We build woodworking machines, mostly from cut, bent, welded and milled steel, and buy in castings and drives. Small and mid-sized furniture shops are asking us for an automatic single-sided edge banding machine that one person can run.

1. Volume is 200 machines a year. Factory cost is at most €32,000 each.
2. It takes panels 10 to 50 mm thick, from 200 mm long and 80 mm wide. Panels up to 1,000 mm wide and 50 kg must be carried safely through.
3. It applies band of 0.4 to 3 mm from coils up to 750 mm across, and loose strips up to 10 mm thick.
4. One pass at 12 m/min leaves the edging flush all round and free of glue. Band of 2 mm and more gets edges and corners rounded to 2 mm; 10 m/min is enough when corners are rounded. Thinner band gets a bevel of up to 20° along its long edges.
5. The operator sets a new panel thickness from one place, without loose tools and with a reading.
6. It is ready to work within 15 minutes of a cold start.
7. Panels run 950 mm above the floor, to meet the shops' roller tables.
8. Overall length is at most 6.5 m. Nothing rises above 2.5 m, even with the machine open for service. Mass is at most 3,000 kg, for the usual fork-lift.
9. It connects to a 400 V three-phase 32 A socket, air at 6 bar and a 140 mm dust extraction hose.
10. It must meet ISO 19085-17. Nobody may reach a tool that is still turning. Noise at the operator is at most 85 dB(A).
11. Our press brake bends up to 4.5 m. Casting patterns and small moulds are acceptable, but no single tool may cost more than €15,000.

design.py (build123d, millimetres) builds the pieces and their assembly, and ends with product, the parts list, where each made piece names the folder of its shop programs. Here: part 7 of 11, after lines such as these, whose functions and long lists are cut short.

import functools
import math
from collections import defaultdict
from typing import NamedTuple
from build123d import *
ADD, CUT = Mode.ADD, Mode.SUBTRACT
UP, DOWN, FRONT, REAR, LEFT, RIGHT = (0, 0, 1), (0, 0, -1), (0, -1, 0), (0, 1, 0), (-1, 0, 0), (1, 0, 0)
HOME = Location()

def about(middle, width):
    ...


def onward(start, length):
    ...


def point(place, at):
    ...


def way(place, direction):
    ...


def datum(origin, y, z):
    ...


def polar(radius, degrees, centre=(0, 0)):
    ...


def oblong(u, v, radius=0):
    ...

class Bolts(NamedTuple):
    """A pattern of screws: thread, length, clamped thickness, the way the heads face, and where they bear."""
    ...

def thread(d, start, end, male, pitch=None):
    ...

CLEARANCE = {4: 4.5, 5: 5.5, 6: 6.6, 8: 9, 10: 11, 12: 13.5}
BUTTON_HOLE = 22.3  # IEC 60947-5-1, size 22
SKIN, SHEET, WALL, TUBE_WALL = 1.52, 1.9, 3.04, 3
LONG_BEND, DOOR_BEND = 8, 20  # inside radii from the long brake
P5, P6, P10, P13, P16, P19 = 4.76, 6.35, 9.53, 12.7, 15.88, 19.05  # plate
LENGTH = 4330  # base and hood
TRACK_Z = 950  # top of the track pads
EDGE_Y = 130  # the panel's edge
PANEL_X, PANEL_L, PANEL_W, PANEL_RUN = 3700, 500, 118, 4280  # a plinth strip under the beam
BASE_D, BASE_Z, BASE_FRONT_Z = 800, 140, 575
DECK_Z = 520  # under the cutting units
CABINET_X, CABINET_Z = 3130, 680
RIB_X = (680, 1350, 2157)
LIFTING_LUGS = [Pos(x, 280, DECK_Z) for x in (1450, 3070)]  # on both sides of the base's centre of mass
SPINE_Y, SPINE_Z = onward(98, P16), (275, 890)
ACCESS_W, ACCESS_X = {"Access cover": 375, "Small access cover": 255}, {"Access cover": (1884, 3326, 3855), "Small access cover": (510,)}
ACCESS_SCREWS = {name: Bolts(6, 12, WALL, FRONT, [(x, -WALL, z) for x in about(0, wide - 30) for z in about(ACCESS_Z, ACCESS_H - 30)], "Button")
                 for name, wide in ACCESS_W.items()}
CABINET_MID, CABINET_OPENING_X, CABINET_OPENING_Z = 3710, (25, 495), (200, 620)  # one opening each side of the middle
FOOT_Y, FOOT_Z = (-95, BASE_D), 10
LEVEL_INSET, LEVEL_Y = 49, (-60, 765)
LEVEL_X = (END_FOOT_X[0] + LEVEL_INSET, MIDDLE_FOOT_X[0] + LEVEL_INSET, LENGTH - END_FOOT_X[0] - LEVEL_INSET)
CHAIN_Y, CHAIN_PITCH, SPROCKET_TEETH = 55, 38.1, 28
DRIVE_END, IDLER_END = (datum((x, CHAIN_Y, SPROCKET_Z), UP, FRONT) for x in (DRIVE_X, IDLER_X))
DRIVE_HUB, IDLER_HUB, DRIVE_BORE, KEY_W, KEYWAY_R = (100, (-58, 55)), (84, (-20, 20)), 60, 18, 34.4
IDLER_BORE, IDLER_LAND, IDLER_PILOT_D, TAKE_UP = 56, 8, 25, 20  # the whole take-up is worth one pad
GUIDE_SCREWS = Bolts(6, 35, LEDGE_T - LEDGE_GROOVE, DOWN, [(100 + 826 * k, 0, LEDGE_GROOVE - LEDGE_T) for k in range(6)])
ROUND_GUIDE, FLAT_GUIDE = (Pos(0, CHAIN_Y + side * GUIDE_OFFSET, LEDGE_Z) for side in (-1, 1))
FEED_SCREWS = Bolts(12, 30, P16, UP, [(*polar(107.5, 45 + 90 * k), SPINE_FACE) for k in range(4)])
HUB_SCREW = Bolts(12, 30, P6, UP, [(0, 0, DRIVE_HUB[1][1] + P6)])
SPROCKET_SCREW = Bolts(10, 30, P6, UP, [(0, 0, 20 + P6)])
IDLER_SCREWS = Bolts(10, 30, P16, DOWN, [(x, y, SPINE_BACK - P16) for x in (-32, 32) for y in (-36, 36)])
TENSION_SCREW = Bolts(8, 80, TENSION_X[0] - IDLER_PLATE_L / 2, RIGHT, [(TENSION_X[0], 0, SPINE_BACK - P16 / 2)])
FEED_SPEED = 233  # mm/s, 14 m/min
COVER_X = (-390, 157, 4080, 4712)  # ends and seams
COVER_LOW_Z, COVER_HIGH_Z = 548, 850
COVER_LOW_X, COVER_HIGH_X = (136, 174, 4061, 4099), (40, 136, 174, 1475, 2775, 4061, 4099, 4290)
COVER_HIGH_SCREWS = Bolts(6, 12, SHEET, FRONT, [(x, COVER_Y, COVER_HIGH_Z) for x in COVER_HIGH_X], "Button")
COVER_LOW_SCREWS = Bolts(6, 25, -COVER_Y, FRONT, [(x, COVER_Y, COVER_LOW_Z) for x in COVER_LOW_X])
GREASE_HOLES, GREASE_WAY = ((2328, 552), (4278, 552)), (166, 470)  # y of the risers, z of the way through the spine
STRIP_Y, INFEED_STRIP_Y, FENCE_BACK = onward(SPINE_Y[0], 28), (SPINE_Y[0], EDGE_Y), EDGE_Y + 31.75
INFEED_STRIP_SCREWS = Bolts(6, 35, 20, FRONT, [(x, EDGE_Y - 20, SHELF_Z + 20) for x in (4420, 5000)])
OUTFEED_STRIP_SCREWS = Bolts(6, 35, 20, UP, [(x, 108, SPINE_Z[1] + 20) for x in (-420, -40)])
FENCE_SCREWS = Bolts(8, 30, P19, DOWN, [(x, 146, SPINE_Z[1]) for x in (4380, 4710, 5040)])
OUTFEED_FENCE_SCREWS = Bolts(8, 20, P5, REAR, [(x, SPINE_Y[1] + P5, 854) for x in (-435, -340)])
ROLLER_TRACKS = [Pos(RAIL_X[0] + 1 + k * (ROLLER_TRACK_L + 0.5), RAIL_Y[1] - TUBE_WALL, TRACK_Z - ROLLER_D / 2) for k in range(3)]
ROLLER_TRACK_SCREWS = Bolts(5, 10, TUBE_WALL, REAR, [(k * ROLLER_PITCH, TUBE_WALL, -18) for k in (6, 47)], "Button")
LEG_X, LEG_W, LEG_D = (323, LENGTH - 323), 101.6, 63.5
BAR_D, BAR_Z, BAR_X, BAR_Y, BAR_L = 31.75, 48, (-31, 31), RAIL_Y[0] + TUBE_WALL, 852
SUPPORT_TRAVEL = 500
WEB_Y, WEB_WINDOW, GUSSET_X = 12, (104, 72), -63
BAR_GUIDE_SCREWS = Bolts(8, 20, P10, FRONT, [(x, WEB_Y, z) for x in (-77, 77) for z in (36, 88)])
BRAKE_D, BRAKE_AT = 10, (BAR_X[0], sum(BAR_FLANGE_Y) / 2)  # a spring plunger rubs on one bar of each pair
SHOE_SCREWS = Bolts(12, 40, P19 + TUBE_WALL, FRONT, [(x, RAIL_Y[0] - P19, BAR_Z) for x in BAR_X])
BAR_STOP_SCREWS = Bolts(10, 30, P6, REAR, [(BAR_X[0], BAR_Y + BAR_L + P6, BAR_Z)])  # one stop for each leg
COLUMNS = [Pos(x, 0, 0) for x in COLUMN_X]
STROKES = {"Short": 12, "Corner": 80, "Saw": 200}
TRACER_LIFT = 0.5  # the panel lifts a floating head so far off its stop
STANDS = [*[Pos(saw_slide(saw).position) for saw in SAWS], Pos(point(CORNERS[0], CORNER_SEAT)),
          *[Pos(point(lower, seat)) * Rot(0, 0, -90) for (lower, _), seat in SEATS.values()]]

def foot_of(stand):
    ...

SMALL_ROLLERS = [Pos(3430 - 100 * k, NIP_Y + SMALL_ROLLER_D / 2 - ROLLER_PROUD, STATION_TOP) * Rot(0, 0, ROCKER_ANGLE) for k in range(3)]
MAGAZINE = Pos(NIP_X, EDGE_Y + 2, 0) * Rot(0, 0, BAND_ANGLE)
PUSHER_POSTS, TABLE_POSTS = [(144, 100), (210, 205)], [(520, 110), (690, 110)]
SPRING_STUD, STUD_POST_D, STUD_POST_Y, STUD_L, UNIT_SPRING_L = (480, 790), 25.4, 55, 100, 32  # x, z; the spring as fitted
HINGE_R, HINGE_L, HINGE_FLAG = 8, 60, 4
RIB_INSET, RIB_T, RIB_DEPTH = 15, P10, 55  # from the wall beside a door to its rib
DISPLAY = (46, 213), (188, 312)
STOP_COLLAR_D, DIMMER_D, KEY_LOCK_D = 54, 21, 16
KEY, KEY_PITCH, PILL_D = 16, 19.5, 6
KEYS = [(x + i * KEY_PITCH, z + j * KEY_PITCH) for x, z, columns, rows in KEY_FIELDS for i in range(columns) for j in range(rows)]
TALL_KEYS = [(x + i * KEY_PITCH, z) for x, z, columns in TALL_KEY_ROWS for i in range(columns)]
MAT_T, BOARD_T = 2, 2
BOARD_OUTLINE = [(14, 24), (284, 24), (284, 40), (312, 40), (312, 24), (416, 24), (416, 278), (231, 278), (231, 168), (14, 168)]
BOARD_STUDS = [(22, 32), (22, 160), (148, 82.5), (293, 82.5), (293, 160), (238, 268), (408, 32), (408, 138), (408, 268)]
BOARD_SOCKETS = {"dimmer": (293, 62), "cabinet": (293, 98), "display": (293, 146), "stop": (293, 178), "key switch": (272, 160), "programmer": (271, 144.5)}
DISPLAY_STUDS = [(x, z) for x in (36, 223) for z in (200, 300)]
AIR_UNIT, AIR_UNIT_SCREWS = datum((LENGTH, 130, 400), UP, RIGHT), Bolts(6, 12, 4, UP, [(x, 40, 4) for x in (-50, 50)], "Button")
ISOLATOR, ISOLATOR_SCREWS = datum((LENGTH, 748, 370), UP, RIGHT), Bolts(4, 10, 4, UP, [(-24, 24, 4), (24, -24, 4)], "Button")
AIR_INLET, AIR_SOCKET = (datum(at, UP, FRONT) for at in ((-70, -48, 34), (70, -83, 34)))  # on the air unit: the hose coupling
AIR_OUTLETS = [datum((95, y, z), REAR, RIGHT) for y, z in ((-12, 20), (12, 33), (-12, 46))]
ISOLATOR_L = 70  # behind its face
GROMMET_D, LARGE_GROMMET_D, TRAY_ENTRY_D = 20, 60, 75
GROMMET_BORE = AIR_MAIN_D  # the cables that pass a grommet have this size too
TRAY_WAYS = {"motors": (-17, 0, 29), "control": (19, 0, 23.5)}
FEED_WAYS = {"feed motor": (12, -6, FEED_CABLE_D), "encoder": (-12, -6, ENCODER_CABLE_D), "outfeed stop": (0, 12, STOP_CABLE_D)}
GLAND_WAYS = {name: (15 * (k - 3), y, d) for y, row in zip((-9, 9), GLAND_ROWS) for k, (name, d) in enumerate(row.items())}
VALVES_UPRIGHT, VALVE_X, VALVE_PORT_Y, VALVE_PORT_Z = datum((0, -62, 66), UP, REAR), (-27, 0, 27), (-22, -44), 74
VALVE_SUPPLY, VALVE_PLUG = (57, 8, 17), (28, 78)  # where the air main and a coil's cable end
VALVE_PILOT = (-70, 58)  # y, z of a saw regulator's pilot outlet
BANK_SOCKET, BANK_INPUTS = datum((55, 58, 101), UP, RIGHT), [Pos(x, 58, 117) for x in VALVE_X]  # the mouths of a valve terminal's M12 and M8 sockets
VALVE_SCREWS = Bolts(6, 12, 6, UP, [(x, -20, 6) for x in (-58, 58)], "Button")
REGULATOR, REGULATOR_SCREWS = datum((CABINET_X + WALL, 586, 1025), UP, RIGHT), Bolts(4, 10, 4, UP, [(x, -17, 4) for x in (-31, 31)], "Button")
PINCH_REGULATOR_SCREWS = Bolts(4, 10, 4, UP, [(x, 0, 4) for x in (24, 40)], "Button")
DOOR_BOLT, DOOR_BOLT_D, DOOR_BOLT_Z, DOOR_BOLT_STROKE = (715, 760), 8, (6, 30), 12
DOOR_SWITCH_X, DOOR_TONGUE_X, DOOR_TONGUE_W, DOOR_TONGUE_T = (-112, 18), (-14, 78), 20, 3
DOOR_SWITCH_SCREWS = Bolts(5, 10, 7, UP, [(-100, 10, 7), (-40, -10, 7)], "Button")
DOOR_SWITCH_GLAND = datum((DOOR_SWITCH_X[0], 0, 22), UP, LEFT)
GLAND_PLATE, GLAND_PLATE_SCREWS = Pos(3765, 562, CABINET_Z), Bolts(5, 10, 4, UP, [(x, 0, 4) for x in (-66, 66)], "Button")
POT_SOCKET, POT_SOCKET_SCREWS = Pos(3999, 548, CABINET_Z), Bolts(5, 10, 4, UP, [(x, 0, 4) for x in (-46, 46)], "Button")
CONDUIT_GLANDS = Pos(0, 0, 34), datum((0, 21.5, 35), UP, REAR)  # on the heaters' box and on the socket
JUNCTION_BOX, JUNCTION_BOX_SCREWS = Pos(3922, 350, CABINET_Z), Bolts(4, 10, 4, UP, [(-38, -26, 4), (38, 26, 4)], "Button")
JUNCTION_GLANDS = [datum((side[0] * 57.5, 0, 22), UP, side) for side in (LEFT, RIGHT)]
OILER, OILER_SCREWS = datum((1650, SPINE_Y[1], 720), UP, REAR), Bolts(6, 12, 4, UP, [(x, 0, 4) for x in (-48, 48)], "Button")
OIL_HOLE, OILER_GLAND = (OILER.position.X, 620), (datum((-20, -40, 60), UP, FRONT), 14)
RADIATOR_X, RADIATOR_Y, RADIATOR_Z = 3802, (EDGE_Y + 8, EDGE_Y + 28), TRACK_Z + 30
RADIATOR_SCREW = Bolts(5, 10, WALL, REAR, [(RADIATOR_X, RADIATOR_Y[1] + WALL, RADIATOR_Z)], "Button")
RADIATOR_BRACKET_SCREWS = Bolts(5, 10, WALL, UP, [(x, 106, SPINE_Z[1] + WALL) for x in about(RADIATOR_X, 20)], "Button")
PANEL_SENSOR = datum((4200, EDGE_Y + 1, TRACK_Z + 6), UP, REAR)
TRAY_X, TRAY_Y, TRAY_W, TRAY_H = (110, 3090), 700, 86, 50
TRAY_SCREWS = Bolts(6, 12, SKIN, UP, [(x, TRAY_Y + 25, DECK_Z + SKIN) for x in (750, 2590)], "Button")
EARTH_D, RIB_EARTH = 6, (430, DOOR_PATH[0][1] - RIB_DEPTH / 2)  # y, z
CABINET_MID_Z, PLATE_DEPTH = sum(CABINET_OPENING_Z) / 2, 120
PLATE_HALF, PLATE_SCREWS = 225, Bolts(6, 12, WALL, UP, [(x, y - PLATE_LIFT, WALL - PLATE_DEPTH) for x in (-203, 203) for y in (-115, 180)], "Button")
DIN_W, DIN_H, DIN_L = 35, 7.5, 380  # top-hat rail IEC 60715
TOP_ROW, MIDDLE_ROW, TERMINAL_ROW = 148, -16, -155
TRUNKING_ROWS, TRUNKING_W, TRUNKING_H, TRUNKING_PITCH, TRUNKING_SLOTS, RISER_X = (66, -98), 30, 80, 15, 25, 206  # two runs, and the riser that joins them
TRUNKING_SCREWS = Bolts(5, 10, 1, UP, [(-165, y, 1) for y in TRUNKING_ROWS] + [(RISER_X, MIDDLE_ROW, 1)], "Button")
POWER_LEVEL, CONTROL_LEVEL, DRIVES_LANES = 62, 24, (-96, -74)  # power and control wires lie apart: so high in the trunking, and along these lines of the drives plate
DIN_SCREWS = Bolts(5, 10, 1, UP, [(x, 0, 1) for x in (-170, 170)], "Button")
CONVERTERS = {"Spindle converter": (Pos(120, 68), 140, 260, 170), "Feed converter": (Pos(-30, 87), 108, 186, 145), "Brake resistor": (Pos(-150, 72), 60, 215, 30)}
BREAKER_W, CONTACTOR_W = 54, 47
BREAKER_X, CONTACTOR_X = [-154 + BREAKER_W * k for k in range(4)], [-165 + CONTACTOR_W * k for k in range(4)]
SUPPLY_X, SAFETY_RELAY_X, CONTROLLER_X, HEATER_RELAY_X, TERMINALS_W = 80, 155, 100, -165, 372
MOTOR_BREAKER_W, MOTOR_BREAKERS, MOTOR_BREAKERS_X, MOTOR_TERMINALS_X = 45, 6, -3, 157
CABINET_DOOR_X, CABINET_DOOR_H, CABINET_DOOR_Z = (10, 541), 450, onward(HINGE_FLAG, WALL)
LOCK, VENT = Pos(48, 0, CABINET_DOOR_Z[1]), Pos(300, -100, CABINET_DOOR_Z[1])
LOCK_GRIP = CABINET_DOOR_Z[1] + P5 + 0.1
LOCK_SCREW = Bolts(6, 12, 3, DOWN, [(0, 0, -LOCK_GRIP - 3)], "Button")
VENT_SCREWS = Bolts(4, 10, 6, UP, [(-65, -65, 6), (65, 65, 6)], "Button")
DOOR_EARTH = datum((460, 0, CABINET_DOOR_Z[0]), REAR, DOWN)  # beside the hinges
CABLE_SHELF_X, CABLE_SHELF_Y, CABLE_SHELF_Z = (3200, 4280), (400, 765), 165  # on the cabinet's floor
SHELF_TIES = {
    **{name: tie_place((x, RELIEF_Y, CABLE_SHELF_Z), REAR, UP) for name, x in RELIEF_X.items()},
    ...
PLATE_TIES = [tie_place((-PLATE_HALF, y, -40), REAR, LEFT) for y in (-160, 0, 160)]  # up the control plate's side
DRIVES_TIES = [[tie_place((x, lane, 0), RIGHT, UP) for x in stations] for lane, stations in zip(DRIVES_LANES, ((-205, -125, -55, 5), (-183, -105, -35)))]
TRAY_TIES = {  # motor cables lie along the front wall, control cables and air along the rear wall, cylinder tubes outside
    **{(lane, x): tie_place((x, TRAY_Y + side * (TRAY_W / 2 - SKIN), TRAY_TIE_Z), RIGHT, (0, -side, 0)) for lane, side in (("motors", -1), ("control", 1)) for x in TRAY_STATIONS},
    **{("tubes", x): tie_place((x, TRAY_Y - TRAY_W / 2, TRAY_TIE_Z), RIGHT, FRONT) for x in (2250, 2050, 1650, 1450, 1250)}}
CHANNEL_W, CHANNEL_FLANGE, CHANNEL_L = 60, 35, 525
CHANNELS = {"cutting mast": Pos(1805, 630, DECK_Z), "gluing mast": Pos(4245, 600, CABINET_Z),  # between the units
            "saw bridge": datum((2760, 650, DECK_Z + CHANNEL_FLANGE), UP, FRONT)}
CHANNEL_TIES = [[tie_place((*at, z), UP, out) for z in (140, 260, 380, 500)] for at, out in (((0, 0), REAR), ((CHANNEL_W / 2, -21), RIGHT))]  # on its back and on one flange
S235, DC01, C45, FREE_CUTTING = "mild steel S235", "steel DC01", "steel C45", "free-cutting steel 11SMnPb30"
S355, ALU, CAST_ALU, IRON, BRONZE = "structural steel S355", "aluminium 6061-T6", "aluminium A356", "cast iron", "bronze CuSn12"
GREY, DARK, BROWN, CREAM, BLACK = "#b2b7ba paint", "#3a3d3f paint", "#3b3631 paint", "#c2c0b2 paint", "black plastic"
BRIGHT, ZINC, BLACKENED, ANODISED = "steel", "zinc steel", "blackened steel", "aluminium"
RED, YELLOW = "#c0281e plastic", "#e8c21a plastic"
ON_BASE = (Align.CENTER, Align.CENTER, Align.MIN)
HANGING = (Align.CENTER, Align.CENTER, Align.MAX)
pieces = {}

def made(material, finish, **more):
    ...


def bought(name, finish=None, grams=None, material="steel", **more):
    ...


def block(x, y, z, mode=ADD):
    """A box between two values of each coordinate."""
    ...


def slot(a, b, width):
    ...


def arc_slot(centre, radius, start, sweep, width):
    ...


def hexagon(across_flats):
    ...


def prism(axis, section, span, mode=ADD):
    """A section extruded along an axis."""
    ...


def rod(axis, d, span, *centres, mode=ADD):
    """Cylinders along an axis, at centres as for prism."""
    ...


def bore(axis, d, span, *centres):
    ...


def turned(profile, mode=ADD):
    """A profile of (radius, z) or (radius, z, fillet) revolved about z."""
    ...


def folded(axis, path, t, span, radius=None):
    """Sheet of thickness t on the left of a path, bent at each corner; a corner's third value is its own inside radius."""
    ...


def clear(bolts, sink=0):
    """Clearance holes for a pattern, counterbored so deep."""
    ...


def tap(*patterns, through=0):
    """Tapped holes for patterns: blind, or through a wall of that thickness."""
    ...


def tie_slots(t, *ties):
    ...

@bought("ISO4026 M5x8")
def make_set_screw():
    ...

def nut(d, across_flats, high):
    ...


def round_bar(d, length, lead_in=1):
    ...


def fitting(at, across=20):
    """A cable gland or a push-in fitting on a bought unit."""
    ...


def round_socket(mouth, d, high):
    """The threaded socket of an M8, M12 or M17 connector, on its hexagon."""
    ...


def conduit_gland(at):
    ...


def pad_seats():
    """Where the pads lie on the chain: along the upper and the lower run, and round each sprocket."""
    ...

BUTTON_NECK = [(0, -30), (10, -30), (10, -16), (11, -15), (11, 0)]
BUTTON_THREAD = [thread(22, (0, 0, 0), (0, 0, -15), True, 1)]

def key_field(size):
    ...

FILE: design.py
pieces["Fascia stud"]["finish"] = pieces["Fascia"]["finish"]


@made("silicone", "#cfcfc8 plastic")
def make_key_mat():  # each key hangs on a thin web; its carbon pill is one with it
    with BuildPart() as mat:
        prism("Y", [(x, z, 2) for x, z in BOARD_OUTLINE], (0, MAT_T))
        bore("Y", CLEARANCE[4], (0, MAT_T), *BOARD_STUDS)
        for x, z in BOARD_SOCKETS.values():  # room for the sockets' legs
            block(about(x, 22), (0, MAT_T), about(z, 9), CUT)
        prism("Y", key_field(KEY - 0.6), (-WALL - 1, 0))
        prism("Y", key_field(KEY + 2), (0.6, MAT_T), CUT)
        rod("Y", PILL_D, (0.6, 1.2), *KEYS, *TALL_KEYS)
    return mat.part


@made("FR4", "#1d6b3a plastic")
def make_keypad_board():  # its contacts are on the underside
    with BuildPart() as board:
        prism("Z", [(x, -z, 2) for x, z in BOARD_OUTLINE], (0, BOARD_T))
        bore("Z", 4.3, (0, BOARD_T), *[(x, -z) for x, z in BOARD_STUDS])
    return board.part


@bought("LCD module 8.4 inch, 24 V 8 W, socket JST XH 5", "#0d100c plastic", 450, "ABS")
def make_display():
    (x0, x1), (z0, z1) = DISPLAY
    with BuildPart() as display:
        block((x0 - 16, x1 + 16), (0, MAT_T + BOARD_T), (z0 - 8, z1 + 8))
        block((x0, x1), (0, 14), (z0 - 8, z1 + 8))
        bore("Y", CLEARANCE[4], (0, MAT_T + BOARD_T), *DISPLAY_STUDS)
    return display.part


PANEL_STOP = "emergency stop 22, mushroom 40 on a collar 56, 24 V 2 NC"


@bought(PANEL_STOP, YELLOW, 25, "PA6", threads=BUTTON_THREAD)
def make_console_stop_collar():
    with BuildPart() as collar:
        turned([*BUTTON_NECK, (STOP_COLLAR_D / 2, 0), (STOP_COLLAR_D / 2, 2), (0, 2)])
    return collar.part


@bought(PANEL_STOP, RED, 15, "PA6")
def make_console_stop_button():
    with BuildPart() as button:
        turned([(0, 2), (12, 2), (12, 14), (16, 15), (16, 27, 4), (0, 28)])
    return button.part


KNOB_THREAD = [thread(12, (0, 0, 0), (0, 0, -18), True, 1)]


@bought("panel nut M12x1", ZINC, 2, threads=[thread(12, (0, 0, 0), (0, 0, 3), False, 1)])
def make_knob_nut():
    return nut(12, 15, 3)


def panel_knob(d, high):
    with BuildPart() as knob:
        turned([(0, -18), (6, -18), (6, 0), (d / 2, 0), (d / 2, high, 1.5), (0, high)])
    return knob.part


@bought("panel potentiometer 10k with knob 20", "#85878a plastic", 20, "ABS", threads=KNOB_THREAD)
def make_dimmer():
    return panel_knob(DIMMER_D, 6)


@bought("key switch 12, 24 V", "#8e2a2a plastic", 20, "zinc", threads=KNOB_THREAD)
def make_key_switch():
    with BuildPart() as switch:
        add(panel_knob(KEY_LOCK_D, 3))
        rod("Z", 10, (0, 4))  # barrel
        block(about(0, 1.5), about(0, 7), (1, 4), CUT)
    return switch.part


# ---------------------------------------------------------------- Air and electrics


@bought("air service unit G1/2: dump valve 24 V and pressure switch on one M12 socket, filter regulator with gauge, three outlets, 6 bar", "#23262b plastic", 1300, "zinc")
def make_air_unit():
    with BuildPart() as unit:
        block((-62, 62), (-25, 50), (0, 4))
        prism("Z", oblong((-85, 95), (-25, 25), 5), (4, 62))
        rod("Y", 40, (-135, -25), (0, 34))  # bowl
        fillet(unit.edges().sort_by(Axis.Y)[0], 12)
        ribbed_knob(36, (25, 70), 34)
        gauge(Pos(0, 0, 60), 42)
        rod("Y", 36, (-75, -25), (70, 34))
        round_socket(AIR_SOCKET, 12, 8)
        rod("Y", 22, (-48, -25), (-70, 34))  # inlet coupling
        for at in AIR_OUTLETS:
            fitting(at, 17)
        clear(AIR_UNIT_SCREWS)
    return unit.part


@bought("lockable main switch 3-pole 400 V 32 A, with neutral and earth terminals", RED, 220, "PA6")
def make_isolator():
    with BuildPart() as switch:
        prism("Z", oblong(about(0, 64), about(0, 64), 5), (0, 4))
        rod("Z", 44, (-ISOLATOR_L, 16))
        prism("Z", slot((-20, 0), (20, 0), 12), (16, 34))
        clear(ISOLATOR_SCREWS)
    return switch.part


def valve_stack(terminal=False):
    """Three valves on a manifold, each with its coil, coil nut, plug and two push-in fittings. A valve terminal's coils plug into
    one rail, which has a socket for its cable and one for each cylinder's switch."""
    (_, supply_y, supply_z), (plug_y, plug_z) = VALVE_SUPPLY, VALVE_PLUG
    with BuildPart() as stack:
        block(about(0, 86), (-60, 24), (0, 28))
        for side in (LEFT, RIGHT):
            fitting(datum((43 * side[0], supply_y, supply_z), REAR, side), 17)
        rod("Y", 12, (24, 46), *[(x, 14) for x in (-20, 20)])  # silencers
        for x in VALVE_X:
            prism("Z", oblong(about(x, 24), (-58, 42), 3), (28, 62))
            prism("Y", oblong(about(x, 22), (30, 60), 4), (42, 74))
            prism("Y", [polar(9 - k % 2, 15 * k, (x, 44)) for k in range(24)], (74, 80))
            bore("Y", 6, (77, 80), (x, 44))
            prism("Z", oblong(about(x, 21), (44, 73), 3), (60, 92))
            bore("Z", 5, (90, 92), (x, 62))
            if not terminal:
                fitting(datum((x, 44, plug_z), UP, FRONT), 44 - plug_y)
            for y in VALVE_PORT_Y:
                fitting(Pos(x, y, 62), 14)
        if terminal:
            prism("Z", oblong(about(0, 86), (44, 73), 3), (92, 110))
            round_socket(BANK_SOCKET, 12, 12)
            for at in BANK_INPUTS:
                round_socket(at, 8, 7)
    return stack.part


def valve_bank(terminal):
    with BuildPart() as bank:
        add(valve_stack(terminal))
        block(about(0, 132), (-55, 15), (0, 6))
        clear(VALVE_SCREWS)
    return bank.part


@bought("valve manifold, three 5/2 solenoid valves G1/8, 24 V 2 W", "#6f6c63 paint", 950, ALU)
def make_valve_bank():
    return valve_bank(False)


VALVE_TERMINAL = "valve terminal, three 5/2 solenoid valves G1/8, 24 V 2 W, socket M12 8-pole, three inputs M8"


@bought(VALVE_TERMINAL, "#6f6c63 paint", 1000, ALU)
def make_corner_valve_bank():
    return valve_bank(True)


@bought(VALVE_TERMINAL + ", the outer two valves with relieving precision sandwich regulators 0.2 to 2.5 bar and gauges", "#6f6c63 paint", 1500, ALU)
def make_saw_valve_bank():
    """The leading saw floats on 1.7 bar and yields to 70 N from the panel; the trailing one follows the panel's end on 0.6 bar, with 85 N."""
    y, z = VALVE_PILOT
    with BuildPart() as bank:
        add(valve_bank(True))
        for x in VALVE_X[::2]:
            prism("Z", oblong(about(x, 34), (-125, -58), 3), (8, z - 9))
            fitting(Pos(x, y, z - 9), 10)
            gauge(Pos(x, -105, z - 9), 40)
            prism("Y", [polar(14 - k % 2, 15 * k, (x, 28)) for k in range(24)], (-150, -125))  # locking knob
    return bank.part


@bought("valve manifold on a foot, three 5/2 solenoid valves G1/8, 24 V 2 W", "#6f6c63 paint", 950, ALU)
def make_upright_valve_bank():
    with BuildPart() as bank:
        add(VALVES_UPRIGHT * valve_stack())
        block(about(0, 132), (-62, -8), (0, 6))
        clear(VALVE_SCREWS)
    return bank.part


def ribbed_knob(d, y, z):
    prism("Y", [polar(d / 2 - (k % 4 > 1), 7.5 * k, (0, z)) for k in range(48)], y)


def gauge(at, d):
    with BuildPart(mode=Mode.PRIVATE) as dial:
        turned([(0, 0), (0.2 * d, 0), (0.2 * d, 4), (d / 2, 4, 2), (d / 2, 22), (d / 2 - 2, 22), (d / 2 - 2, 20), (0, 20)])
        prism("Z", slot((0, 0), polar(0.3 * d, 45), 2), (20, 21))  # pointer
        with Locations((0, 0, 20)), PolarLocations(d / 2 - 5, 7, -45, 315):
            Box(4, 1, 1, mode=CUT)
    add(at * dial.part)


@bought("pressure regulator G1/4 with gauge, 0 to 6 bar", "#3b3d40 plastic", 280, "zinc")
def make_regulator():
    with BuildPart() as regulator:
        block(about(0, 74), (-24, 0), (0, 4))
        prism("Y", oblong(about(0, 44), (4, 48), 5), about(0, 44))
        rod("Y", 34, (22, 34), (0, 26))
        ribbed_knob(30, (34, 70), 26)
        gauge(Pos(0, 0, 48), 44)
        for side in (LEFT, RIGHT):
            fitting(datum((22 * side[0], 0, 26), REAR, side), 17)
        clear(REGULATOR_SCREWS)
    return regulator.part


@bought("miniature pressure regulator G1/8 with gauge and return flow, 0 to 6 bar", "#3b3d40 plastic", 120, "zinc")
def make_pinch_regulator():
    with BuildPart() as regulator:
        block((-14, 46), about(0, 20), (0, 4))
        prism("Y", oblong(about(0, 32), (4, 34), 3), about(0, 36))
        rod("Y", 24, (18, 26), (0, 19))
        ribbed_knob(20, (26, 50), 19)
        gauge(datum((-16, 0, 19), REAR, LEFT), 30)
        for x in (-8, 8):
            fitting(datum((x, -18, 19), UP, FRONT), 12)
        clear(PINCH_REGULATOR_SCREWS)
    return regulator.part


DOOR_SWITCH = "tongue-operated safety switch with guard locking, spring-locked solenoid bolt that locks only with the tongue in, 24 V 8 W, 2 NC door and 2 NC lock contacts"


@bought(DOOR_SWITCH, "#c98a3c plastic", 420, "zinc")
def make_door_switch():
    with BuildPart() as switch:
        prism("Y", oblong(DOOR_SWITCH_X, (0, 44), 2), about(0, 40))
        block((DOOR_TONGUE_X[0], DOOR_SWITCH_X[1]), about(0, DOOR_TONGUE_W + 4), about(RIB_INSET - DOOR_TONGUE_T / 2, 2 * DOOR_TONGUE_T), CUT)
        bore("Z", DOOR_BOLT_D + 0.1, (DOOR_BOLT_Z[0], DOOR_BOLT_Z[1] + DOOR_BOLT_STROKE))
        fitting(DOOR_SWITCH_GLAND)
        clear(DOOR_SWITCH_SCREWS, 40)
    return switch.part


@bought("coded actuator tongue 3 x 20 for the guard-locking safety switch, weld-on", "stainless steel", 40)
def make_door_tongue():
    z = onward(RIB_INSET, -DOOR_TONGUE_T)
    with BuildPart() as tongue:
        prism("Z", oblong(DOOR_TONGUE_X, about(0, DOOR_TONGUE_W), 4), z)
        bore("Z", DOOR_BOLT_D + 2, z)
    return tongue.part


@bought(DOOR_SWITCH, BRIGHT, 10)
def make_door_bolt():
    with BuildPart() as bolt:
        rod("Z", DOOR_BOLT_D, DOOR_BOLT_Z)
        chamfer(bolt.edges().sort_by(Axis.Z)[0], 1)
    return bolt.part


@bought("cable entry plate 147 x 58, 14 ways, with strain-relief grommets", BLACK, 90, "PA6")
def make_gland_plate():
    with BuildPart() as plate:
        prism("Z", oblong(about(0, 147), about(0, 58), 6), (0, 14))
        for x, y, d in GLAND_WAYS.values():
            bore("Z", d, (0, 14), (x, y))
        clear(GLAND_PLATE_SCREWS, 10)
    return plate.part


@bought("heavy-duty connector 10 B, 18 poles and earth, 500 V 16 A, crimp contacts (six for thermocouples J), housing and hood", "#9a9b96 paint", 330, CAST_ALU)
def make_pot_socket():
    with BuildPart() as socket:
        prism("Z", oblong(about(0, 106), about(0, 44), 4), (0, 4))
        prism("Z", oblong(about(0, 73), about(0, 43), 6), (4, 62))
        fillet(socket.edges().group_by(Axis.Z)[-1], 4)
        conduit_gland(CONDUIT_GLANDS[1])
        clear(POT_SOCKET_SCREWS)
    return socket.part


@bought("die-cast junction box 115 x 65 x 55 with terminals 400 V 16 A and two glands", "#6f675b paint", 260, CAST_ALU)
def make_junction_box():
    with BuildPart() as box:
        for inset, z in ((0, (0, 51)), (1, (51, 52)), (0, (52, 55))):  # body, seal and lid
            prism("Z", oblong(about(0, 115 - inset), about(0, 65 - inset), 5), z)
        bore("Z", 6, (53.5, 55), *[(x, y) for x in about(0, 103) for y in about(0, 53)])
        for at in JUNCTION_GLANDS:
            fitting(at)
        clear(JUNCTION_BOX_SCREWS, 55)
    return box.part


@bought("metering oil pump 0.5 l, 24 V 10 W", "#d8d2b8 plastic", 800, "PA6")
def make_track_oiler():
    with BuildPart() as oiler:
        block(about(0, 112), (-30, 20), (0, 4))
        prism("Y", oblong(about(0, 80), (4, 86), 8), (-40, 20))
        rod("Y", 76, (20, 140), (0, 46))
        rod("Y", 36, (140, 150), (0, 46))  # filler cap
        fitting(*OILER_GLAND)
        clear(OILER_SCREWS)
    return oiler.part


@bought("ceramic infrared radiator 60 x 60, 230 V 250 W, with earthed reflector and glass-braided lead", "#e9e4d6 paint", 110, "ceramic", threads=RADIATOR_SCREW.threads())
def make_radiator():  # keeps the glue tacky
    (y0, y1), (x0, x1) = RADIATOR_Y, about(RADIATOR_X, 60)
    with BuildPart() as radiator:
        prism("Z", [(x0, y0), (RADIATOR_X, y0 + 6, 60), (x1, y0), (x1, y1 - 8), (x1 - 12, y1), (x0 + 12, y1), (x0, y1 - 8)], about(RADIATOR_Z, 60))
        tap(RADIATOR_SCREW)
    return radiator.part


@made(DC01, ZINC)
def make_radiator_bracket():
    back = RADIATOR_Y[1] + WALL
    with BuildPart() as bracket:
        folded("X", [(SPINE_Y[0], SPINE_Z[1]), (back, SPINE_Z[1]), (back, RADIATOR_Z + 15)], WALL, about(RADIATOR_X, 36))
        clear(RADIATOR_BRACKET_SCREWS)
        clear(RADIATOR_SCREW)
    return bracket.part


@bought("diffuse light sensor M12x1, 24 V PNP, with 2 m of cable", "chrome", 30, "brass C360", threads=[thread(12, (0, 0, 0), (0, 0, 42), True, 1)])
def make_panel_sensor():
    return round_bar(12, 55, 0.5)


def grommet(hole_d, bore_d):
    r, inner = hole_d / 2, bore_d / 2
    with BuildPart() as rubber:
        turned([(inner, -8), (r - 1, -8), (r + 0.3, -6.5), (r + 0.3, 0), (r + 3, 0), (r + 3, 2.5, 1.5), (inner, 2.5, 1)])
    return rubber.part


@bought("push-in strain-relief grommet for a 20 hole and cable 8", "black rubber", 3, "rubber")
def make_grommet():
    return grommet(GROMMET_D, GROMMET_BORE)


def cable_entry(hole_d, ways):
    """Its inserts close round each cable or bundle."""
    with BuildPart() as entry:
        add(grommet(hole_d, hole_d - 8))
        rod("Z", hole_d - 6, (-8, 0))
        for x, y, d in ways.values():
            bore("Z", d, (-8, 0), (x, y))
    return entry.part


@bought("push-in membrane cable entry plate for a 60 hole, 3 cables, IP65", "black rubber", 22, "rubber")
def make_feed_cable_entry():
    return cable_entry(LARGE_GROMMET_D, FEED_WAYS)


@bought("split cable entry for a 75 hole, with two multi-cable inserts, IP54", "black rubber", 30, "rubber")
def make_tray_cable_entry():
    return cable_entry(TRAY_ENTRY_D, TRAY_WAYS)


@bought("earth screw M6 x 6 with toothed and plain washers", "brass", 5, "brass C260", threads=[thread(EARTH_D, (0, 0, 0), (0, 0, -WALL), True)])
def make_earth_screw():  # its seat is masked from the paint
    with BuildPart() as screw:
        rod("Z", EARTH_D, (-WALL, 0))
        rod("Z", 12, (0, 3))  # the washers, with the ring terminal between them
        prism("Z", hexagon(10), (3, 7))
    return screw.part


@bought("cable gland M25x1.5 for cable 13 to 18", "#8f9496 plastic", 18, "PA6", threads=[thread(25, (0, 0, 0), (0, 0, -8), True, 1.5)])
def make_mains_gland():
    with BuildPart() as gland:
        prism("Z", hexagon(33), (0, 6))
        turned([(0, -8), (12.5, -8), (12.5, 10), (15.5, 10), (15.5, 30, 6), (0, 30)])
        bore("Z", 17, (-8, 30))
    return gland.part


@made("galvanised steel DX51D", ZINC)
def make_cable_tray():
    (y0, y1), top = about(TRAY_Y, TRAY_W), DECK_Z + TRAY_H
    with BuildPart() as tray:
        folded("X", [(y0, top), (y0, DECK_Z), (y1, DECK_Z), (y1, top)], SKIN, TRAY_X, LONG_BEND)
        tie_slots(SKIN, *TRAY_TIES.values())
        clear(TRAY_SCREWS)
    return tray.part


@made(DC01, GREY)
def make_cable_shelf():  # every cable in the cabinet is tied down on it
    (y0, y1), floor = CABLE_SHELF_Y, BASE_Z + P5
    with BuildPart() as shelf:
        folded("X", [(y1, floor), (y1, CABLE_SHELF_Z), (y0, CABLE_SHELF_Z), (y0, floor)], SHEET, CABLE_SHELF_X, 4)
        tie_slots(SHEET, *SHELF_TIES.values())
    return shelf.part


@made(DC01, GREY)
def make_cable_channel():
    x = CHANNEL_W / 2
    with BuildPart() as channel:
        folded("Z", [(x, -CHANNEL_FLANGE), (x, 0), (-x, 0), (-x, -CHANNEL_FLANGE)], WALL, (0, CHANNEL_L))
        tie_slots(WALL, *CHANNEL_TIES[0], *CHANNEL_TIES[1])
    return channel.part


@bought("industrial plug IEC 60309, 5 poles 400 V 32 A", RED, 300, "PA6")
def make_mains_plug():
    with BuildPart() as plug:
        turned([(0, 0), (17, 0), (17, 28), (31, 50), (36, 105), (36, 118), (28.5, 118), (28.5, 163), (25, 163), (25, 118), (0, 118)])
        rod("Z", 6, (118, 158), *[polar(15, 72 * k) for k in range(5)])
    return plug.part


# ---------------------------------------------------------------- Cabinet


def converter_screws(name):
    return Bolts(5, 10, 3, UP, [(0, y, 3) for y in about(0, CONVERTERS[name][2] - 14)], "Button")


def mounting_plate(ties, *patterns):
    """Its sides are folded back to the spine; a driver reaches their screws through its face."""
    half = [(188, -PLATE_DEPTH), (PLATE_HALF, -PLATE_DEPTH), (PLATE_HALF, 0)]
    with BuildPart() as plate:
        folded("Y", half + [(-x, z) for x, z in half[::-1]], WALL, about(0, 400))
        bore("Z", 16, (-WALL, 0), *[seat[:2] for seat in PLATE_SCREWS.seats])
        tie_slots(WALL, *ties)
        clear(PLATE_SCREWS)
        tap(*patterns)
    return plate.part


@made("galvanised steel DX51D", ZINC)
def make_drives_plate():
    return mounting_plate(DRIVES_TIES[0] + DRIVES_TIES[1], DIN_SCREWS.at(Pos(0, TERMINAL_ROW)), *[converter_screws(name).at(at) for name, (at, *_) in CONVERTERS.items()])


@made("galvanised steel DX51D", ZINC)
def make_control_plate():
    return mounting_plate(PLATE_TIES, DIN_SCREWS.at(*[Pos(0, y) for y in (TOP_ROW, MIDDLE_ROW, TERMINAL_ROW)]), TRUNKING_SCREWS)


def converter(name, keypad=True):
    _, wide, high, deep = CONVERTERS[name]
    with BuildPart() as case:
        block(about(0, wide), about(0, high), (0, 3))
        prism("Y", [(-wide / 2, 3), (wide / 2, 3), (wide / 2, deep, 6), (-wide / 2, deep, 6)], about(0, high - 28))
        with Locations((0, 0, 3)), GridLocations(12, 0, wide // 12 - 1, 1):  # heat sink
            Box(7, high, deep / 3, align=ON_BASE, mode=CUT)
        if keypad:
            prism("Z", oblong(about(0, 70), (0, 65), 4), onward(deep, 6))
        clear(converter_screws(name))
    return case.part


@bought("frequency converter 400 V 4 kW, 0 to 400 Hz, with brake chopper and safe torque off", "#44484c plastic", 3900, "ABS")
def make_spindle_converter():
    return converter("Spindle converter")


@bought("frequency converter 400 V 3 kW with safe torque off", "#44484c plastic", 1900, "ABS")
def make_feed_converter():
    return converter("Feed converter")


@bought("brake resistor 100 ohm 200 W with thermal switch", ANODISED, 650, ALU)
def make_brake_resistor():
    return converter("Brake resistor", False)


@bought("top-hat rail IEC 60715, 35 x 7.5 x 380", ZINC, 140)
def make_din_rail():
    half = [(13.5, 0), (13.5, DIN_H - 1), (DIN_W / 2, DIN_H - 1), (DIN_W / 2, DIN_H), (12.5, DIN_H), (12.5, 1)]
    with BuildPart() as rail:
        prism("X", half + [(-y, z) for y, z in half[::-1]], about(0, DIN_L))
        clear(DIN_SCREWS)
    return rail.part


@bought("slotted wiring trunking 30 x 80 with its lid, 1 m, mitred to a U", "#8f9496 plastic", 420, "PVC")
def make_trunking():
    (upper, lower), left, fingers = TRUNKING_ROWS, -DIN_L / 2, (12, TRUNKING_H - 4)
    with BuildPart() as trunking:
        for wide, z, mode in ((TRUNKING_W, (0, TRUNKING_H), ADD), (TRUNKING_W - 2.4, (1, TRUNKING_H - 1.2), CUT)):
            for y in TRUNKING_ROWS:
                block((left, RISER_X + wide / 2), about(y, wide), z, mode)
            block(about(RISER_X, wide), (lower, upper), z, mode)
        with Locations(*[(0, y, fingers[0]) for y in TRUNKING_ROWS]), GridLocations(TRUNKING_PITCH, 0, TRUNKING_SLOTS, 1):
            Box(10, TRUNKING_W, fingers[1] - fingers[0], align=ON_BASE, mode=CUT)
        block(onward(RISER_X, TRUNKING_W), (DRIVES_LANES[0] - 12, DRIVES_LANES[1] + 10), fingers, CUT)  # fingers broken out toward the drives
        clear(TRUNKING_SCREWS)
        bore("Z", 11, (fingers[1], TRUNKING_H), *[seat[:2] for seat in TRUNKING_SCREWS.seats])  # for the driver
    return trunking.part


def rail_device(wide, high, deep, poles):
    """A housing with a raised front, a row of terminals above and below it, and two clips for the rail."""
    shoulder, lip = 0.75 * deep, DIN_W / 2 + 0.1
    half = [(high / 4, deep, 1), (high / 4, shoulder), (high / 2, shoulder, 2), (high / 2, 0), (lip + 2, 0), (lip + 2, -4), (lip + 0.5, -4), (lip - 0.6, -1.1), (lip, -1.1), (lip, 0)]
    with BuildPart() as device:
        prism("X", half + [(-y, *rest) for y, *rest in half[::-1]], about(0, wide))
        with Locations((0, 0, shoulder)), GridLocations(wide / poles, 0.75 * high, poles, 2):
            Cylinder(2.2, 6, align=HANGING, mode=CUT)
    return device.part


@bought("row of 4 circuit breakers 3-pole 400 V C10 on a comb busbar", "#dcdcd6 plastic", 1400, "PA6")
def make_breaker_row():
    return rail_device(BREAKER_W * len(BREAKER_X), 85, 70, 3 * len(BREAKER_X))


@bought("row of 4 contactors 3-pole 400 V 4 kW with overload relays, coils 24 V; links join the mains of 2 and 3, the coils' returns, and the mirror and trip contacts in series", "#6b6f73 plastic", 1520, "PA6")
def make_contactor_row():
    return rail_device(CONTACTOR_W * len(CONTACTOR_X), 90, 90, 4 * len(CONTACTOR_X))


@bought("rail power supply 230 V to 24 V 5 A", ANODISED, 620, "ABS")
def make_power_supply():
    return rail_device(60, 100, 110, 4)


@bought("safety relay 24 V, two channels, with delayed outputs", YELLOW, 300, "PA6")
def make_safety_relay():
    return rail_device(45, 95, 110, 6)


@bought("programmable controller 24 V 10 W, 24 inputs, 24 outputs, counter and thermocouple inputs", "#44484c plastic", 750, "ABS")
def make_controller():
    return rail_device(170, 100, 75, 20)


@bought("solid-state relay 230 V 20 A on a heat sink", BLACK, 360, "PA6")
def make_heater_relay():
    return rail_device(45, 80, 100, 2)


@bought("row of push-in rail terminals with combs and earth terminals: 4 of 6 mm2 and 28 of 2.5 mm2 for 400 V, 45 double-deck for 24 V, with fuses of 2, 2 and 4 A", "#a9aca8 plastic", 670, "PA6")
def make_terminal_row():
    return rail_device(TERMINALS_W, 50, 42, 77)


@bought("row of 6 motor-protective breakers 400 V, 1 to 1.6 A, to 400 Hz, on a comb busbar, each with a terminal for earth and screen, and 8 push-in terminals 4 mm2 bridged in pairs", "#6b6f73 plastic", 1810, "PA6")
def make_motor_breaker_row():
    breaker, terminals = rail_device(MOTOR_BREAKER_W, 90, 75, 4), rail_device(50, 50, 42, 8)
    with BuildPart() as row:
        with GridLocations(MOTOR_BREAKER_W, 0, MOTOR_BREAKERS, 1):
            add(breaker)
            Cylinder(12, 85, align=ON_BASE)  # knob
        add(Pos(MOTOR_TERMINALS_X - MOTOR_BREAKERS_X, 0) * terminals)
    return row.part


@made(DC01, GREY)
def make_cabinet_door():
    with BuildPart() as door:
        prism("Z", oblong(CABINET_DOOR_X, about(0, CABINET_DOOR_H), 5), CABINET_DOOR_Z)
        for d, at in ((BUTTON_HOLE, LOCK), (116, VENT), (EARTH_D, DOOR_EARTH)):
            bore("Z", d, CABINET_DOOR_Z, tuple(at.position)[:2])
        tap(VENT_SCREWS.at(VENT))
    return door.part


@bought("self-adhesive cellular rubber seal 10 x 6", "black rubber", 30, "foam")
def make_door_seal():
    (x0, x1), high = CABINET_OPENING_X, CABINET_OPENING_Z[1] - CABINET_OPENING_Z[0]
    with BuildPart() as seal:
        prism("Z", oblong((x0 - 9, x1 + 9), about(0, high + 18), 12), onward(HINGE_FLAG, -6))
        prism("Z", oblong((x0 + 1, x1 - 1), about(0, high - 2), 2), onward(HINGE_FLAG, -6), CUT)
    return seal.part


QUARTER_TURN = "quarter-turn cabinet lock M22 with a square key"


@bought(QUARTER_TURN, "chrome", 30, "zinc", threads=[thread(22, (0, 0, 0), (0, 0, 0.1 - LOCK_GRIP), True, 1)])
def make_lock_housing():
    with BuildPart() as housing:
        turned([(6.05, 0.1 - LOCK_GRIP), (11, 0.1 - LOCK_GRIP), (11, 0), (14, 0), (13, 5), (8.05, 5), (8.05, -4), (6.05, -4)])
    return housing.part


@bought(QUARTER_TURN, "chrome", 10, "zinc", threads=LOCK_SCREW.threads())
def make_lock_barrel():
    with BuildPart() as barrel:
        turned([(0, -LOCK_GRIP), (6, -LOCK_GRIP), (6, -3.9), (8, -3.9), (8, 0), (0, 0)])
        block(about(0, 8), about(0, 8), (0, 5))
        tap(LOCK_SCREW)
    return barrel.part


@bought("cam 35 for a quarter-turn lock", ZINC, 18)
def make_lock_cam():
    with BuildPart() as cam:
        prism("Z", slot((-26, 0), (0, 0), 19), onward(-LOCK_GRIP, -LOCK_SCREW.grip))
        for side in (-1, 1):  # ramps draw the door onto its seal
            prism("X", [(side * 2, -LOCK_GRIP), (side * 10, -LOCK_GRIP), (side * 10, -LOCK_GRIP - 2.6)], (-40, -10), CUT)
        clear(LOCK_SCREW)
    return cam.part


def vent_grille():
    prism("Z", oblong(about(0, 150), about(0, 150), 6), (0, 10))
    with GridLocations(0, 11, 1, 9):
        Box(100, 6, 10, align=ON_BASE, mode=CUT)
    clear(VENT_SCREWS, 4)


@bought("filter fan 150 x 150, 24 V 5 W", "#c9cbc8 plastic", 420, "ABS")
def make_filter_fan():
    with BuildPart() as fan:
        vent_grille()
        rod("Z", 114, (-50, 0))
        for k in range(4):
            prism("Z", arc_slot((0, 0), 38, 90 * k, 36, 30), (-50, 0), CUT)
    return fan.part


@bought("outlet filter 150 x 150", "#c9cbc8 plastic", 170, "ABS")
def make_outlet_filter():
    with BuildPart() as outlet:
        vent_grille()
    return outlet.part


# ---------------------------------------------------------------- Assembly: where each copy goes, and in what order

places, bodies = defaultdict(list), defaultdict(list)
order, joins, joints, stops, loops, couples, springs, drives, cables, harnesses = ([] for _ in range(10))
heads, rams, switches, earths = {}, defaultdict(list), {}, defaultdict(list)  # the motors, cylinders, door switches and earth screws, for the wiring

class Bench:
    """Puts copies together about a unit's datum, either on the machine or aside as a group."""

    def __init__(self, origin=HOME, body="frame", steps=order):
        self.origin, self.body, self.steps = origin, body, steps

    def on(self, body=None, at=HOME):
        return Bench(self.origin * at, body or self.body, self.steps)

    def aside(self):
        return Bench(self.origin, self.body, [])

    def copy(self, piece, at=HOME, body=None):
        places[piece].append(self.origin * at)
        name = f"{piece}-{len(places[piece])}"
        bodies[body or self.body].append(name)
        return name

    def step(self, copies, side, travel):
        """side is where they come from, or a list of moves from their place outward."""
        route = {"path": [way(self.origin, m) for m in side]} if isinstance(side, list) else {"from": way(self.origin, side), "travel": travel}
        self.steps.append({"put": copies, **(route if self.steps else {})})
        return copies

    def put(self, piece, side=UP, travel=300, at=HOME, **held):
        """One copy, or a list of them; weld=, press= and so on name the copy (or one for each) that it is joined to."""
        many = isinstance(at, list)
        copies = self.step([self.copy(piece, p) for p in (at if many else [at])], side, travel)
        for how, others in held.items():
            joins.extend([c, others if isinstance(others, str) else others[k], how] for k, c in enumerate(copies))
        return copies if many else copies[0]

    def unit(self, fixed, moving, body, side, travel=300, at=HOME, shift=HOME):
        """The two parts of a bought unit."""
        return self.step([self.copy(fixed, at), self.copy(moving, at * shift, body)], side, travel)

    def group(self, bench, side, travel=300):
        name = bench.steps[0].get("group", None) or bench.steps[0]["put"][0].lower()
        self.steps.append({"group": f"{name} group", "steps": bench.steps})
        self.step([f"@{name} group"], side, travel)

    def screw(self, bolts, sunk=0, path=None):
        size = f"M{bolts.d}x{bolts.length}"
        pieces[f"{bolts.head} screw {size}"] = {"bought": ("ISO4762 " if bolts.head == "Cap" else "ISO7380 ") + size, "finish": BLACKENED}
        return self.put(f"{bolts.head} screw {size}", path or bolts.out, bolts.length + sunk + 2, bolts.places())

    def set_screw(self, tip, out, path=None):
        return self.put("Set screw", path or out, 12, Location(Plane(Vector(tip) + Vector(out) * 8, z_dir=out)))

    def bearing(self, kind, side, at, shaft=None, housing=None, inner=None, outer=None, travel=120):
        """Both rings, on the bodies inner and outer, pressed on the shaft and into the housing."""
        rings = self.step([self.copy(f"{kind} bearing inner", at, inner), self.copy(f"{kind} bearing outer", at, outer)], side, travel)
        joins.extend([a, b, "press"] for a, b in zip(rings, (shaft, housing)) if b)
        return rings

    def joint(self, name, kind, at, axis, span=None, **more):
        """A joint between this bench's body and the body of the joint's name."""
        joints.append({"name": name, "type": kind, "on": self.body, "moves": name, "at": point(self.origin, at),
                       "axis": way(self.origin, axis), **({"range": list(span)} if span else {}), **more})


def coming(piece):
    """The name that the next copy of a piece will have."""
    return f"{piece}-{len(places[piece]) + 1}"


def stop(joint, at, *between):
    stops.append({"joint": joint, "at": at, "between": list(between)})


def drive(joint, by, rated, peak, speed, **more):
    drives.append({"joint": joint, "by": by, "rated": rated, "peak": peak, "speed": speed, **more})


def rim_speed(d):
    """Degrees a second at which a roller keeps pace with the track."""
    return round(FEED_SPEED * 360 / (math.pi * d))


def build_base():
    shop = Bench()
    shell = shop.put("Base shell")
    for name, leg, turn in (("Outfeed foot", LEG_X[0], 0), ("Infeed foot", LEG_X[1], 180)):
        bench = shop.aside()
        channel = bench.put(name, weld=shell)
        bench.put("Foot web", at=Pos(leg, WEB_Y + P10 / 2, 0) * Rot(0, 0, turn), weld=channel)
        bench.put("Foot gusset", at=Pos(leg + polar(GUSSET_X, turn)[0], 0, 0), weld=channel)
        shop.group(bench, DOWN)
    shop.put("Middle foot", DOWN, weld=shell)
    walls = [shop.put("Base outfeed wall", UP, 600, weld=shell),
             *shop.put("Base rib", UP, 600, [Pos(x, 0, 0) for x in RIB_X], weld=shell),
             shop.put("Cabinet wall", UP, 600, Pos(CABINET_X, 0, 0), weld=shell),
             shop.put("Base infeed wall", UP, 600, Pos(LENGTH - P6, 0, 0), weld=shell)]
    spine = shop.put("Spine", UP, 600)
    joins.extend([spine, wall, "weld"] for wall in walls)
    rail = shop.put("Return rail", UP, 600)
    joins.extend([rail, wall, "weld"] for wall in walls)
    shop.put("Cable shelf", UP, 600, weld=shell)
    deck, top = shop.put("Deck", UP, 600, weld=spine), shop.put("Cabinet top", UP, 600, weld=spine)
    joins.extend([*pair, "weld"] for pair in ((deck, shell), (top, shell), (top, walls[-1])))
    columns = shop.put("Column", UP, 800, COLUMNS, weld=[deck, deck, top])
    shop.put("Column head", at=COLUMNS, weld=columns)
    shop.put("Rail bed", FRONT, at=COLUMNS, weld=columns)
    shop.put("Lift stop", FRONT, at=COLUMNS[::2], weld=columns[::2])
    shop.put("Stand pad", at=[foot_of(stand) for stand in STANDS], weld=deck)
    shop.put("Lifting lug", at=LIFTING_LUGS, weld=deck)
    shop.put("Cable channel", at=list(CHANNELS.values()), weld=[deck, top, deck])
    shop.put("Guide ledge", FRONT, weld=spine)
    shop.put("Infeed shelf", UP, 100, weld=spine)
    shop.put("Tension block", REAR, at=IDLER_END, weld=spine)
    shop.put("Cover post", FRONT, at=[datum((x, SPINE_Y[0], COVER_HIGH_Z), UP, FRONT) for x in COVER_HIGH_X], weld=spine)
    magazine = shop.on(at=MAGAZINE)
    magazine.put("Station post", at=[Pos(*at, CABINET_Z) for at in PUSHER_POSTS + TABLE_POSTS], weld=top)
    magazine.put("Stud post", at=Pos(SPRING_STUD[0], STUD_POST_Y, CABINET_Z), weld=top)
    magazine.put("Magazine post", weld=top)
    for y, outward in zip(LEVEL_Y, (-100, 100)):
        shop.put("Levelling foot", DOWN, 100, [Pos(x, y, 0) for x in LEVEL_X])
        shop.put("Lock nut", [(0, 0, 60), (0, outward, 0)], at=[Pos(x, y, FOOT_Z + P10) for x in LEVEL_X])


def build_track():
    shop = Bench()
    for name, at in (("Flat guide", FLAT_GUIDE), ("Round guide", ROUND_GUIDE)):
        shop.put(name, [(0, 0, 10), (0, -300, 0)], at=at)
        shop.screw(GUIDE_SCREWS.at(at))
    end = shop.on(at=DRIVE_END)
    motor = end.unit("Feed motor", "Feed shaft", "track", DOWN)
    end.screw(FEED_SCREWS)
    turning = end.on("track")
    turning.put("Feed key", [(15, 0, 0), (0, 0, 150)], press=motor[1])
    driver = turning.put("Drive sprocket")
    turning.put("Hub washer", at=Pos(0, 0, DRIVE_HUB[1][1]))
    turning.put("Hub screw", at=HUB_SCREW.places())
    end.joint("track", "hinge", (0, 0, 0), UP)
    drive("track", motor, 1400, 2500, round(FEED_SPEED * 360 / (SPROCKET_TEETH * CHAIN_PITCH)))
    end = shop.on(at=IDLER_END)
    bench = end.aside()
    plate = bench.put("Idler plate")
    axle = bench.put("Idler axle", weld=plate)
    end.group(bench, DOWN)
    end.screw(IDLER_SCREWS)
    end.put("Tension screw", RIGHT, TENSION_SCREW.length + 2, TENSION_SCREW.places())
    end.bearing("Idler", UP, Pos(0, 0, -20), axle, coming("Idler sprocket"), outer="idler")
    idler = end.on("idler").put("Idler sprocket")
    end.put("Idler spacer", at=Pos(0, 0, -IDLER_LAND / 2))
    end.bearing("Idler", UP, Pos(0, 0, IDLER_LAND / 2), axle, idler, outer="idler")
    end.put("End washer", at=Pos(0, 0, 20))
    end.screw(SPROCKET_SCREW)
    end.joint("idler", "hinge", (0, 0, 0), UP)
    chain = shop.copy("Track chain", DRIVE_END)
    order.append({"put": [chain], "in_place": "threaded"})
    couples.append({"follows": "idler", "drive": "track", "between": [idler, driver], "belt": chain})
    upper, lower, turns = pad_seats()
    for run in (upper, lower, *[[at] for at in turns]):
        shop.put("Track pad", way(run[0], UP), 10, run, snap=chain)
    shop.put("Outfeed fence", LEFT, 1000)
    shop.screw(OUTFEED_FENCE_SCREWS, 40)
    fence = shop.aside()
    fence.put("Infeed fence")
    for bench, name, screws in ((shop, "Outfeed strip", OUTFEED_STRIP_SCREWS), (fence, "Infeed strip", INFEED_STRIP_SCREWS)):
        bench.put(name, LEFT, 1000)
        bench.put("Strip sleeve", screws.out, 70, screws.places(screws.grip))
        bench.screw(screws, 40)
    shop.group(fence, RIGHT, 1000)
    shop.screw(FENCE_SCREWS, 40)
    shop.put("Panel sensor", REAR, 80, PANEL_SENSOR)
    shop.put("Knob nut", REAR, 40, PANEL_SENSOR * Pos(0, 0, FENCE_BACK - PANEL_SENSOR.position.Y))


TRACING = {f"{level} {kind} float": TRACER_LIFT for level in ("lower", "upper") for kind in ("trimmer", "scraper")}
PRESSING = {f"rocker {k + 1}": 1 for k in range(len(SMALL_ROLLERS))}


def feed_panel():
    """On its way the panel pushes the small rollers back and the leading saw down, and lifts the floating heads."""
    Bench(body="feed").put("Panel", RIGHT, 1500, Pos(PANEL_X, EDGE_Y, TRACK_Z))
    Bench().joint("feed", "slide", (PANEL_X, CHAIN_Y, TRACK_Z), LEFT, (0, PANEL_RUN), loose=True, after={"leading saw": STROKES["Saw"], **PRESSING, **TRACING})


def build_covers():
    shop = Bench()
    for name, screws in ACCESS_SCREWS.items():
        seats = [Pos(x, 0, 0) for x in ACCESS_X[name]]
        shop.put(name, FRONT, at=seats)
        shop.screw(screws.at(*seats))
    shop.put("Grease nipple", FRONT, 30, [datum((x, 0, z), UP, FRONT) for x, z in GREASE_HOLES])
    shop.put("Cover spacer", FRONT, at=[datum((x, 0, COVER_LOW_Z), UP, FRONT) for x in COVER_LOW_X])
    for name, x in (("Outfeed cover", COVER_X[0]), ("Infeed cover", COVER_X[3])):
        bench = shop.aside()
        cover = bench.put(name)
        bench.put(f"{name} end", REAR, at=Pos(x, 0, 0), weld=cover)
        shop.group(bench, FRONT)
    shop.put("Middle cover", FRONT)
    shop.screw(COVER_HIGH_SCREWS)
    shop.screw(COVER_LOW_SCREWS)


def build_support():
    shop, legs = Bench(), [Pos(x, 0, 0) for x in LEG_X]
    for at in legs:
        bench = shop.on(at=at).aside()
        guide, brake = bench.put("Bar guide"), bench.put("Brake plunger", UP, 50, Pos(*BRAKE_AT, BAR_Z + BAR_D / 2))
        shop.group(bench, REAR, BASE_D + 100)
    shop.screw(BAR_GUIDE_SCREWS.at(*legs))
    moving = shop.on("support")
    bench = moving.aside()
    rail = bench.put("Support rail")
    uprights = bench.put("Support leg", DOWN, at=legs, weld=rail)
    shoes = bench.put("Support shoe", FRONT, at=legs, weld=uprights)
    bars = [datum((leg + x, BAR_Y, BAR_Z), UP, REAR) for leg in LEG_X for x in BAR_X]
    rods = bench.put("Support bar", REAR, at=bars)
    bench.screw(SHOE_SCREWS.at(*legs))
    bench.put("Roller track", at=ROLLER_TRACKS)
    bench.screw(ROLLER_TRACK_SCREWS.at(*ROLLER_TRACKS))
    moving.group(bench, FRONT, 900)
    washers = moving.put("End washer", REAR, at=[at * Pos(0, 0, BAR_L) for at in bars[::2]])
    moving.screw(BAR_STOP_SCREWS.at(*legs))
    shop.joint("support", "slide", (LEG_X[0] + BAR_X[0], WEB_Y, BAR_Z), FRONT, (0, SUPPORT_TRAVEL), holds_by=[brake, rods[2]])
    stop("support", 0, shoes[0], "Outfeed foot-1")
    stop("support", SUPPORT_TRAVEL, washers[1], guide)
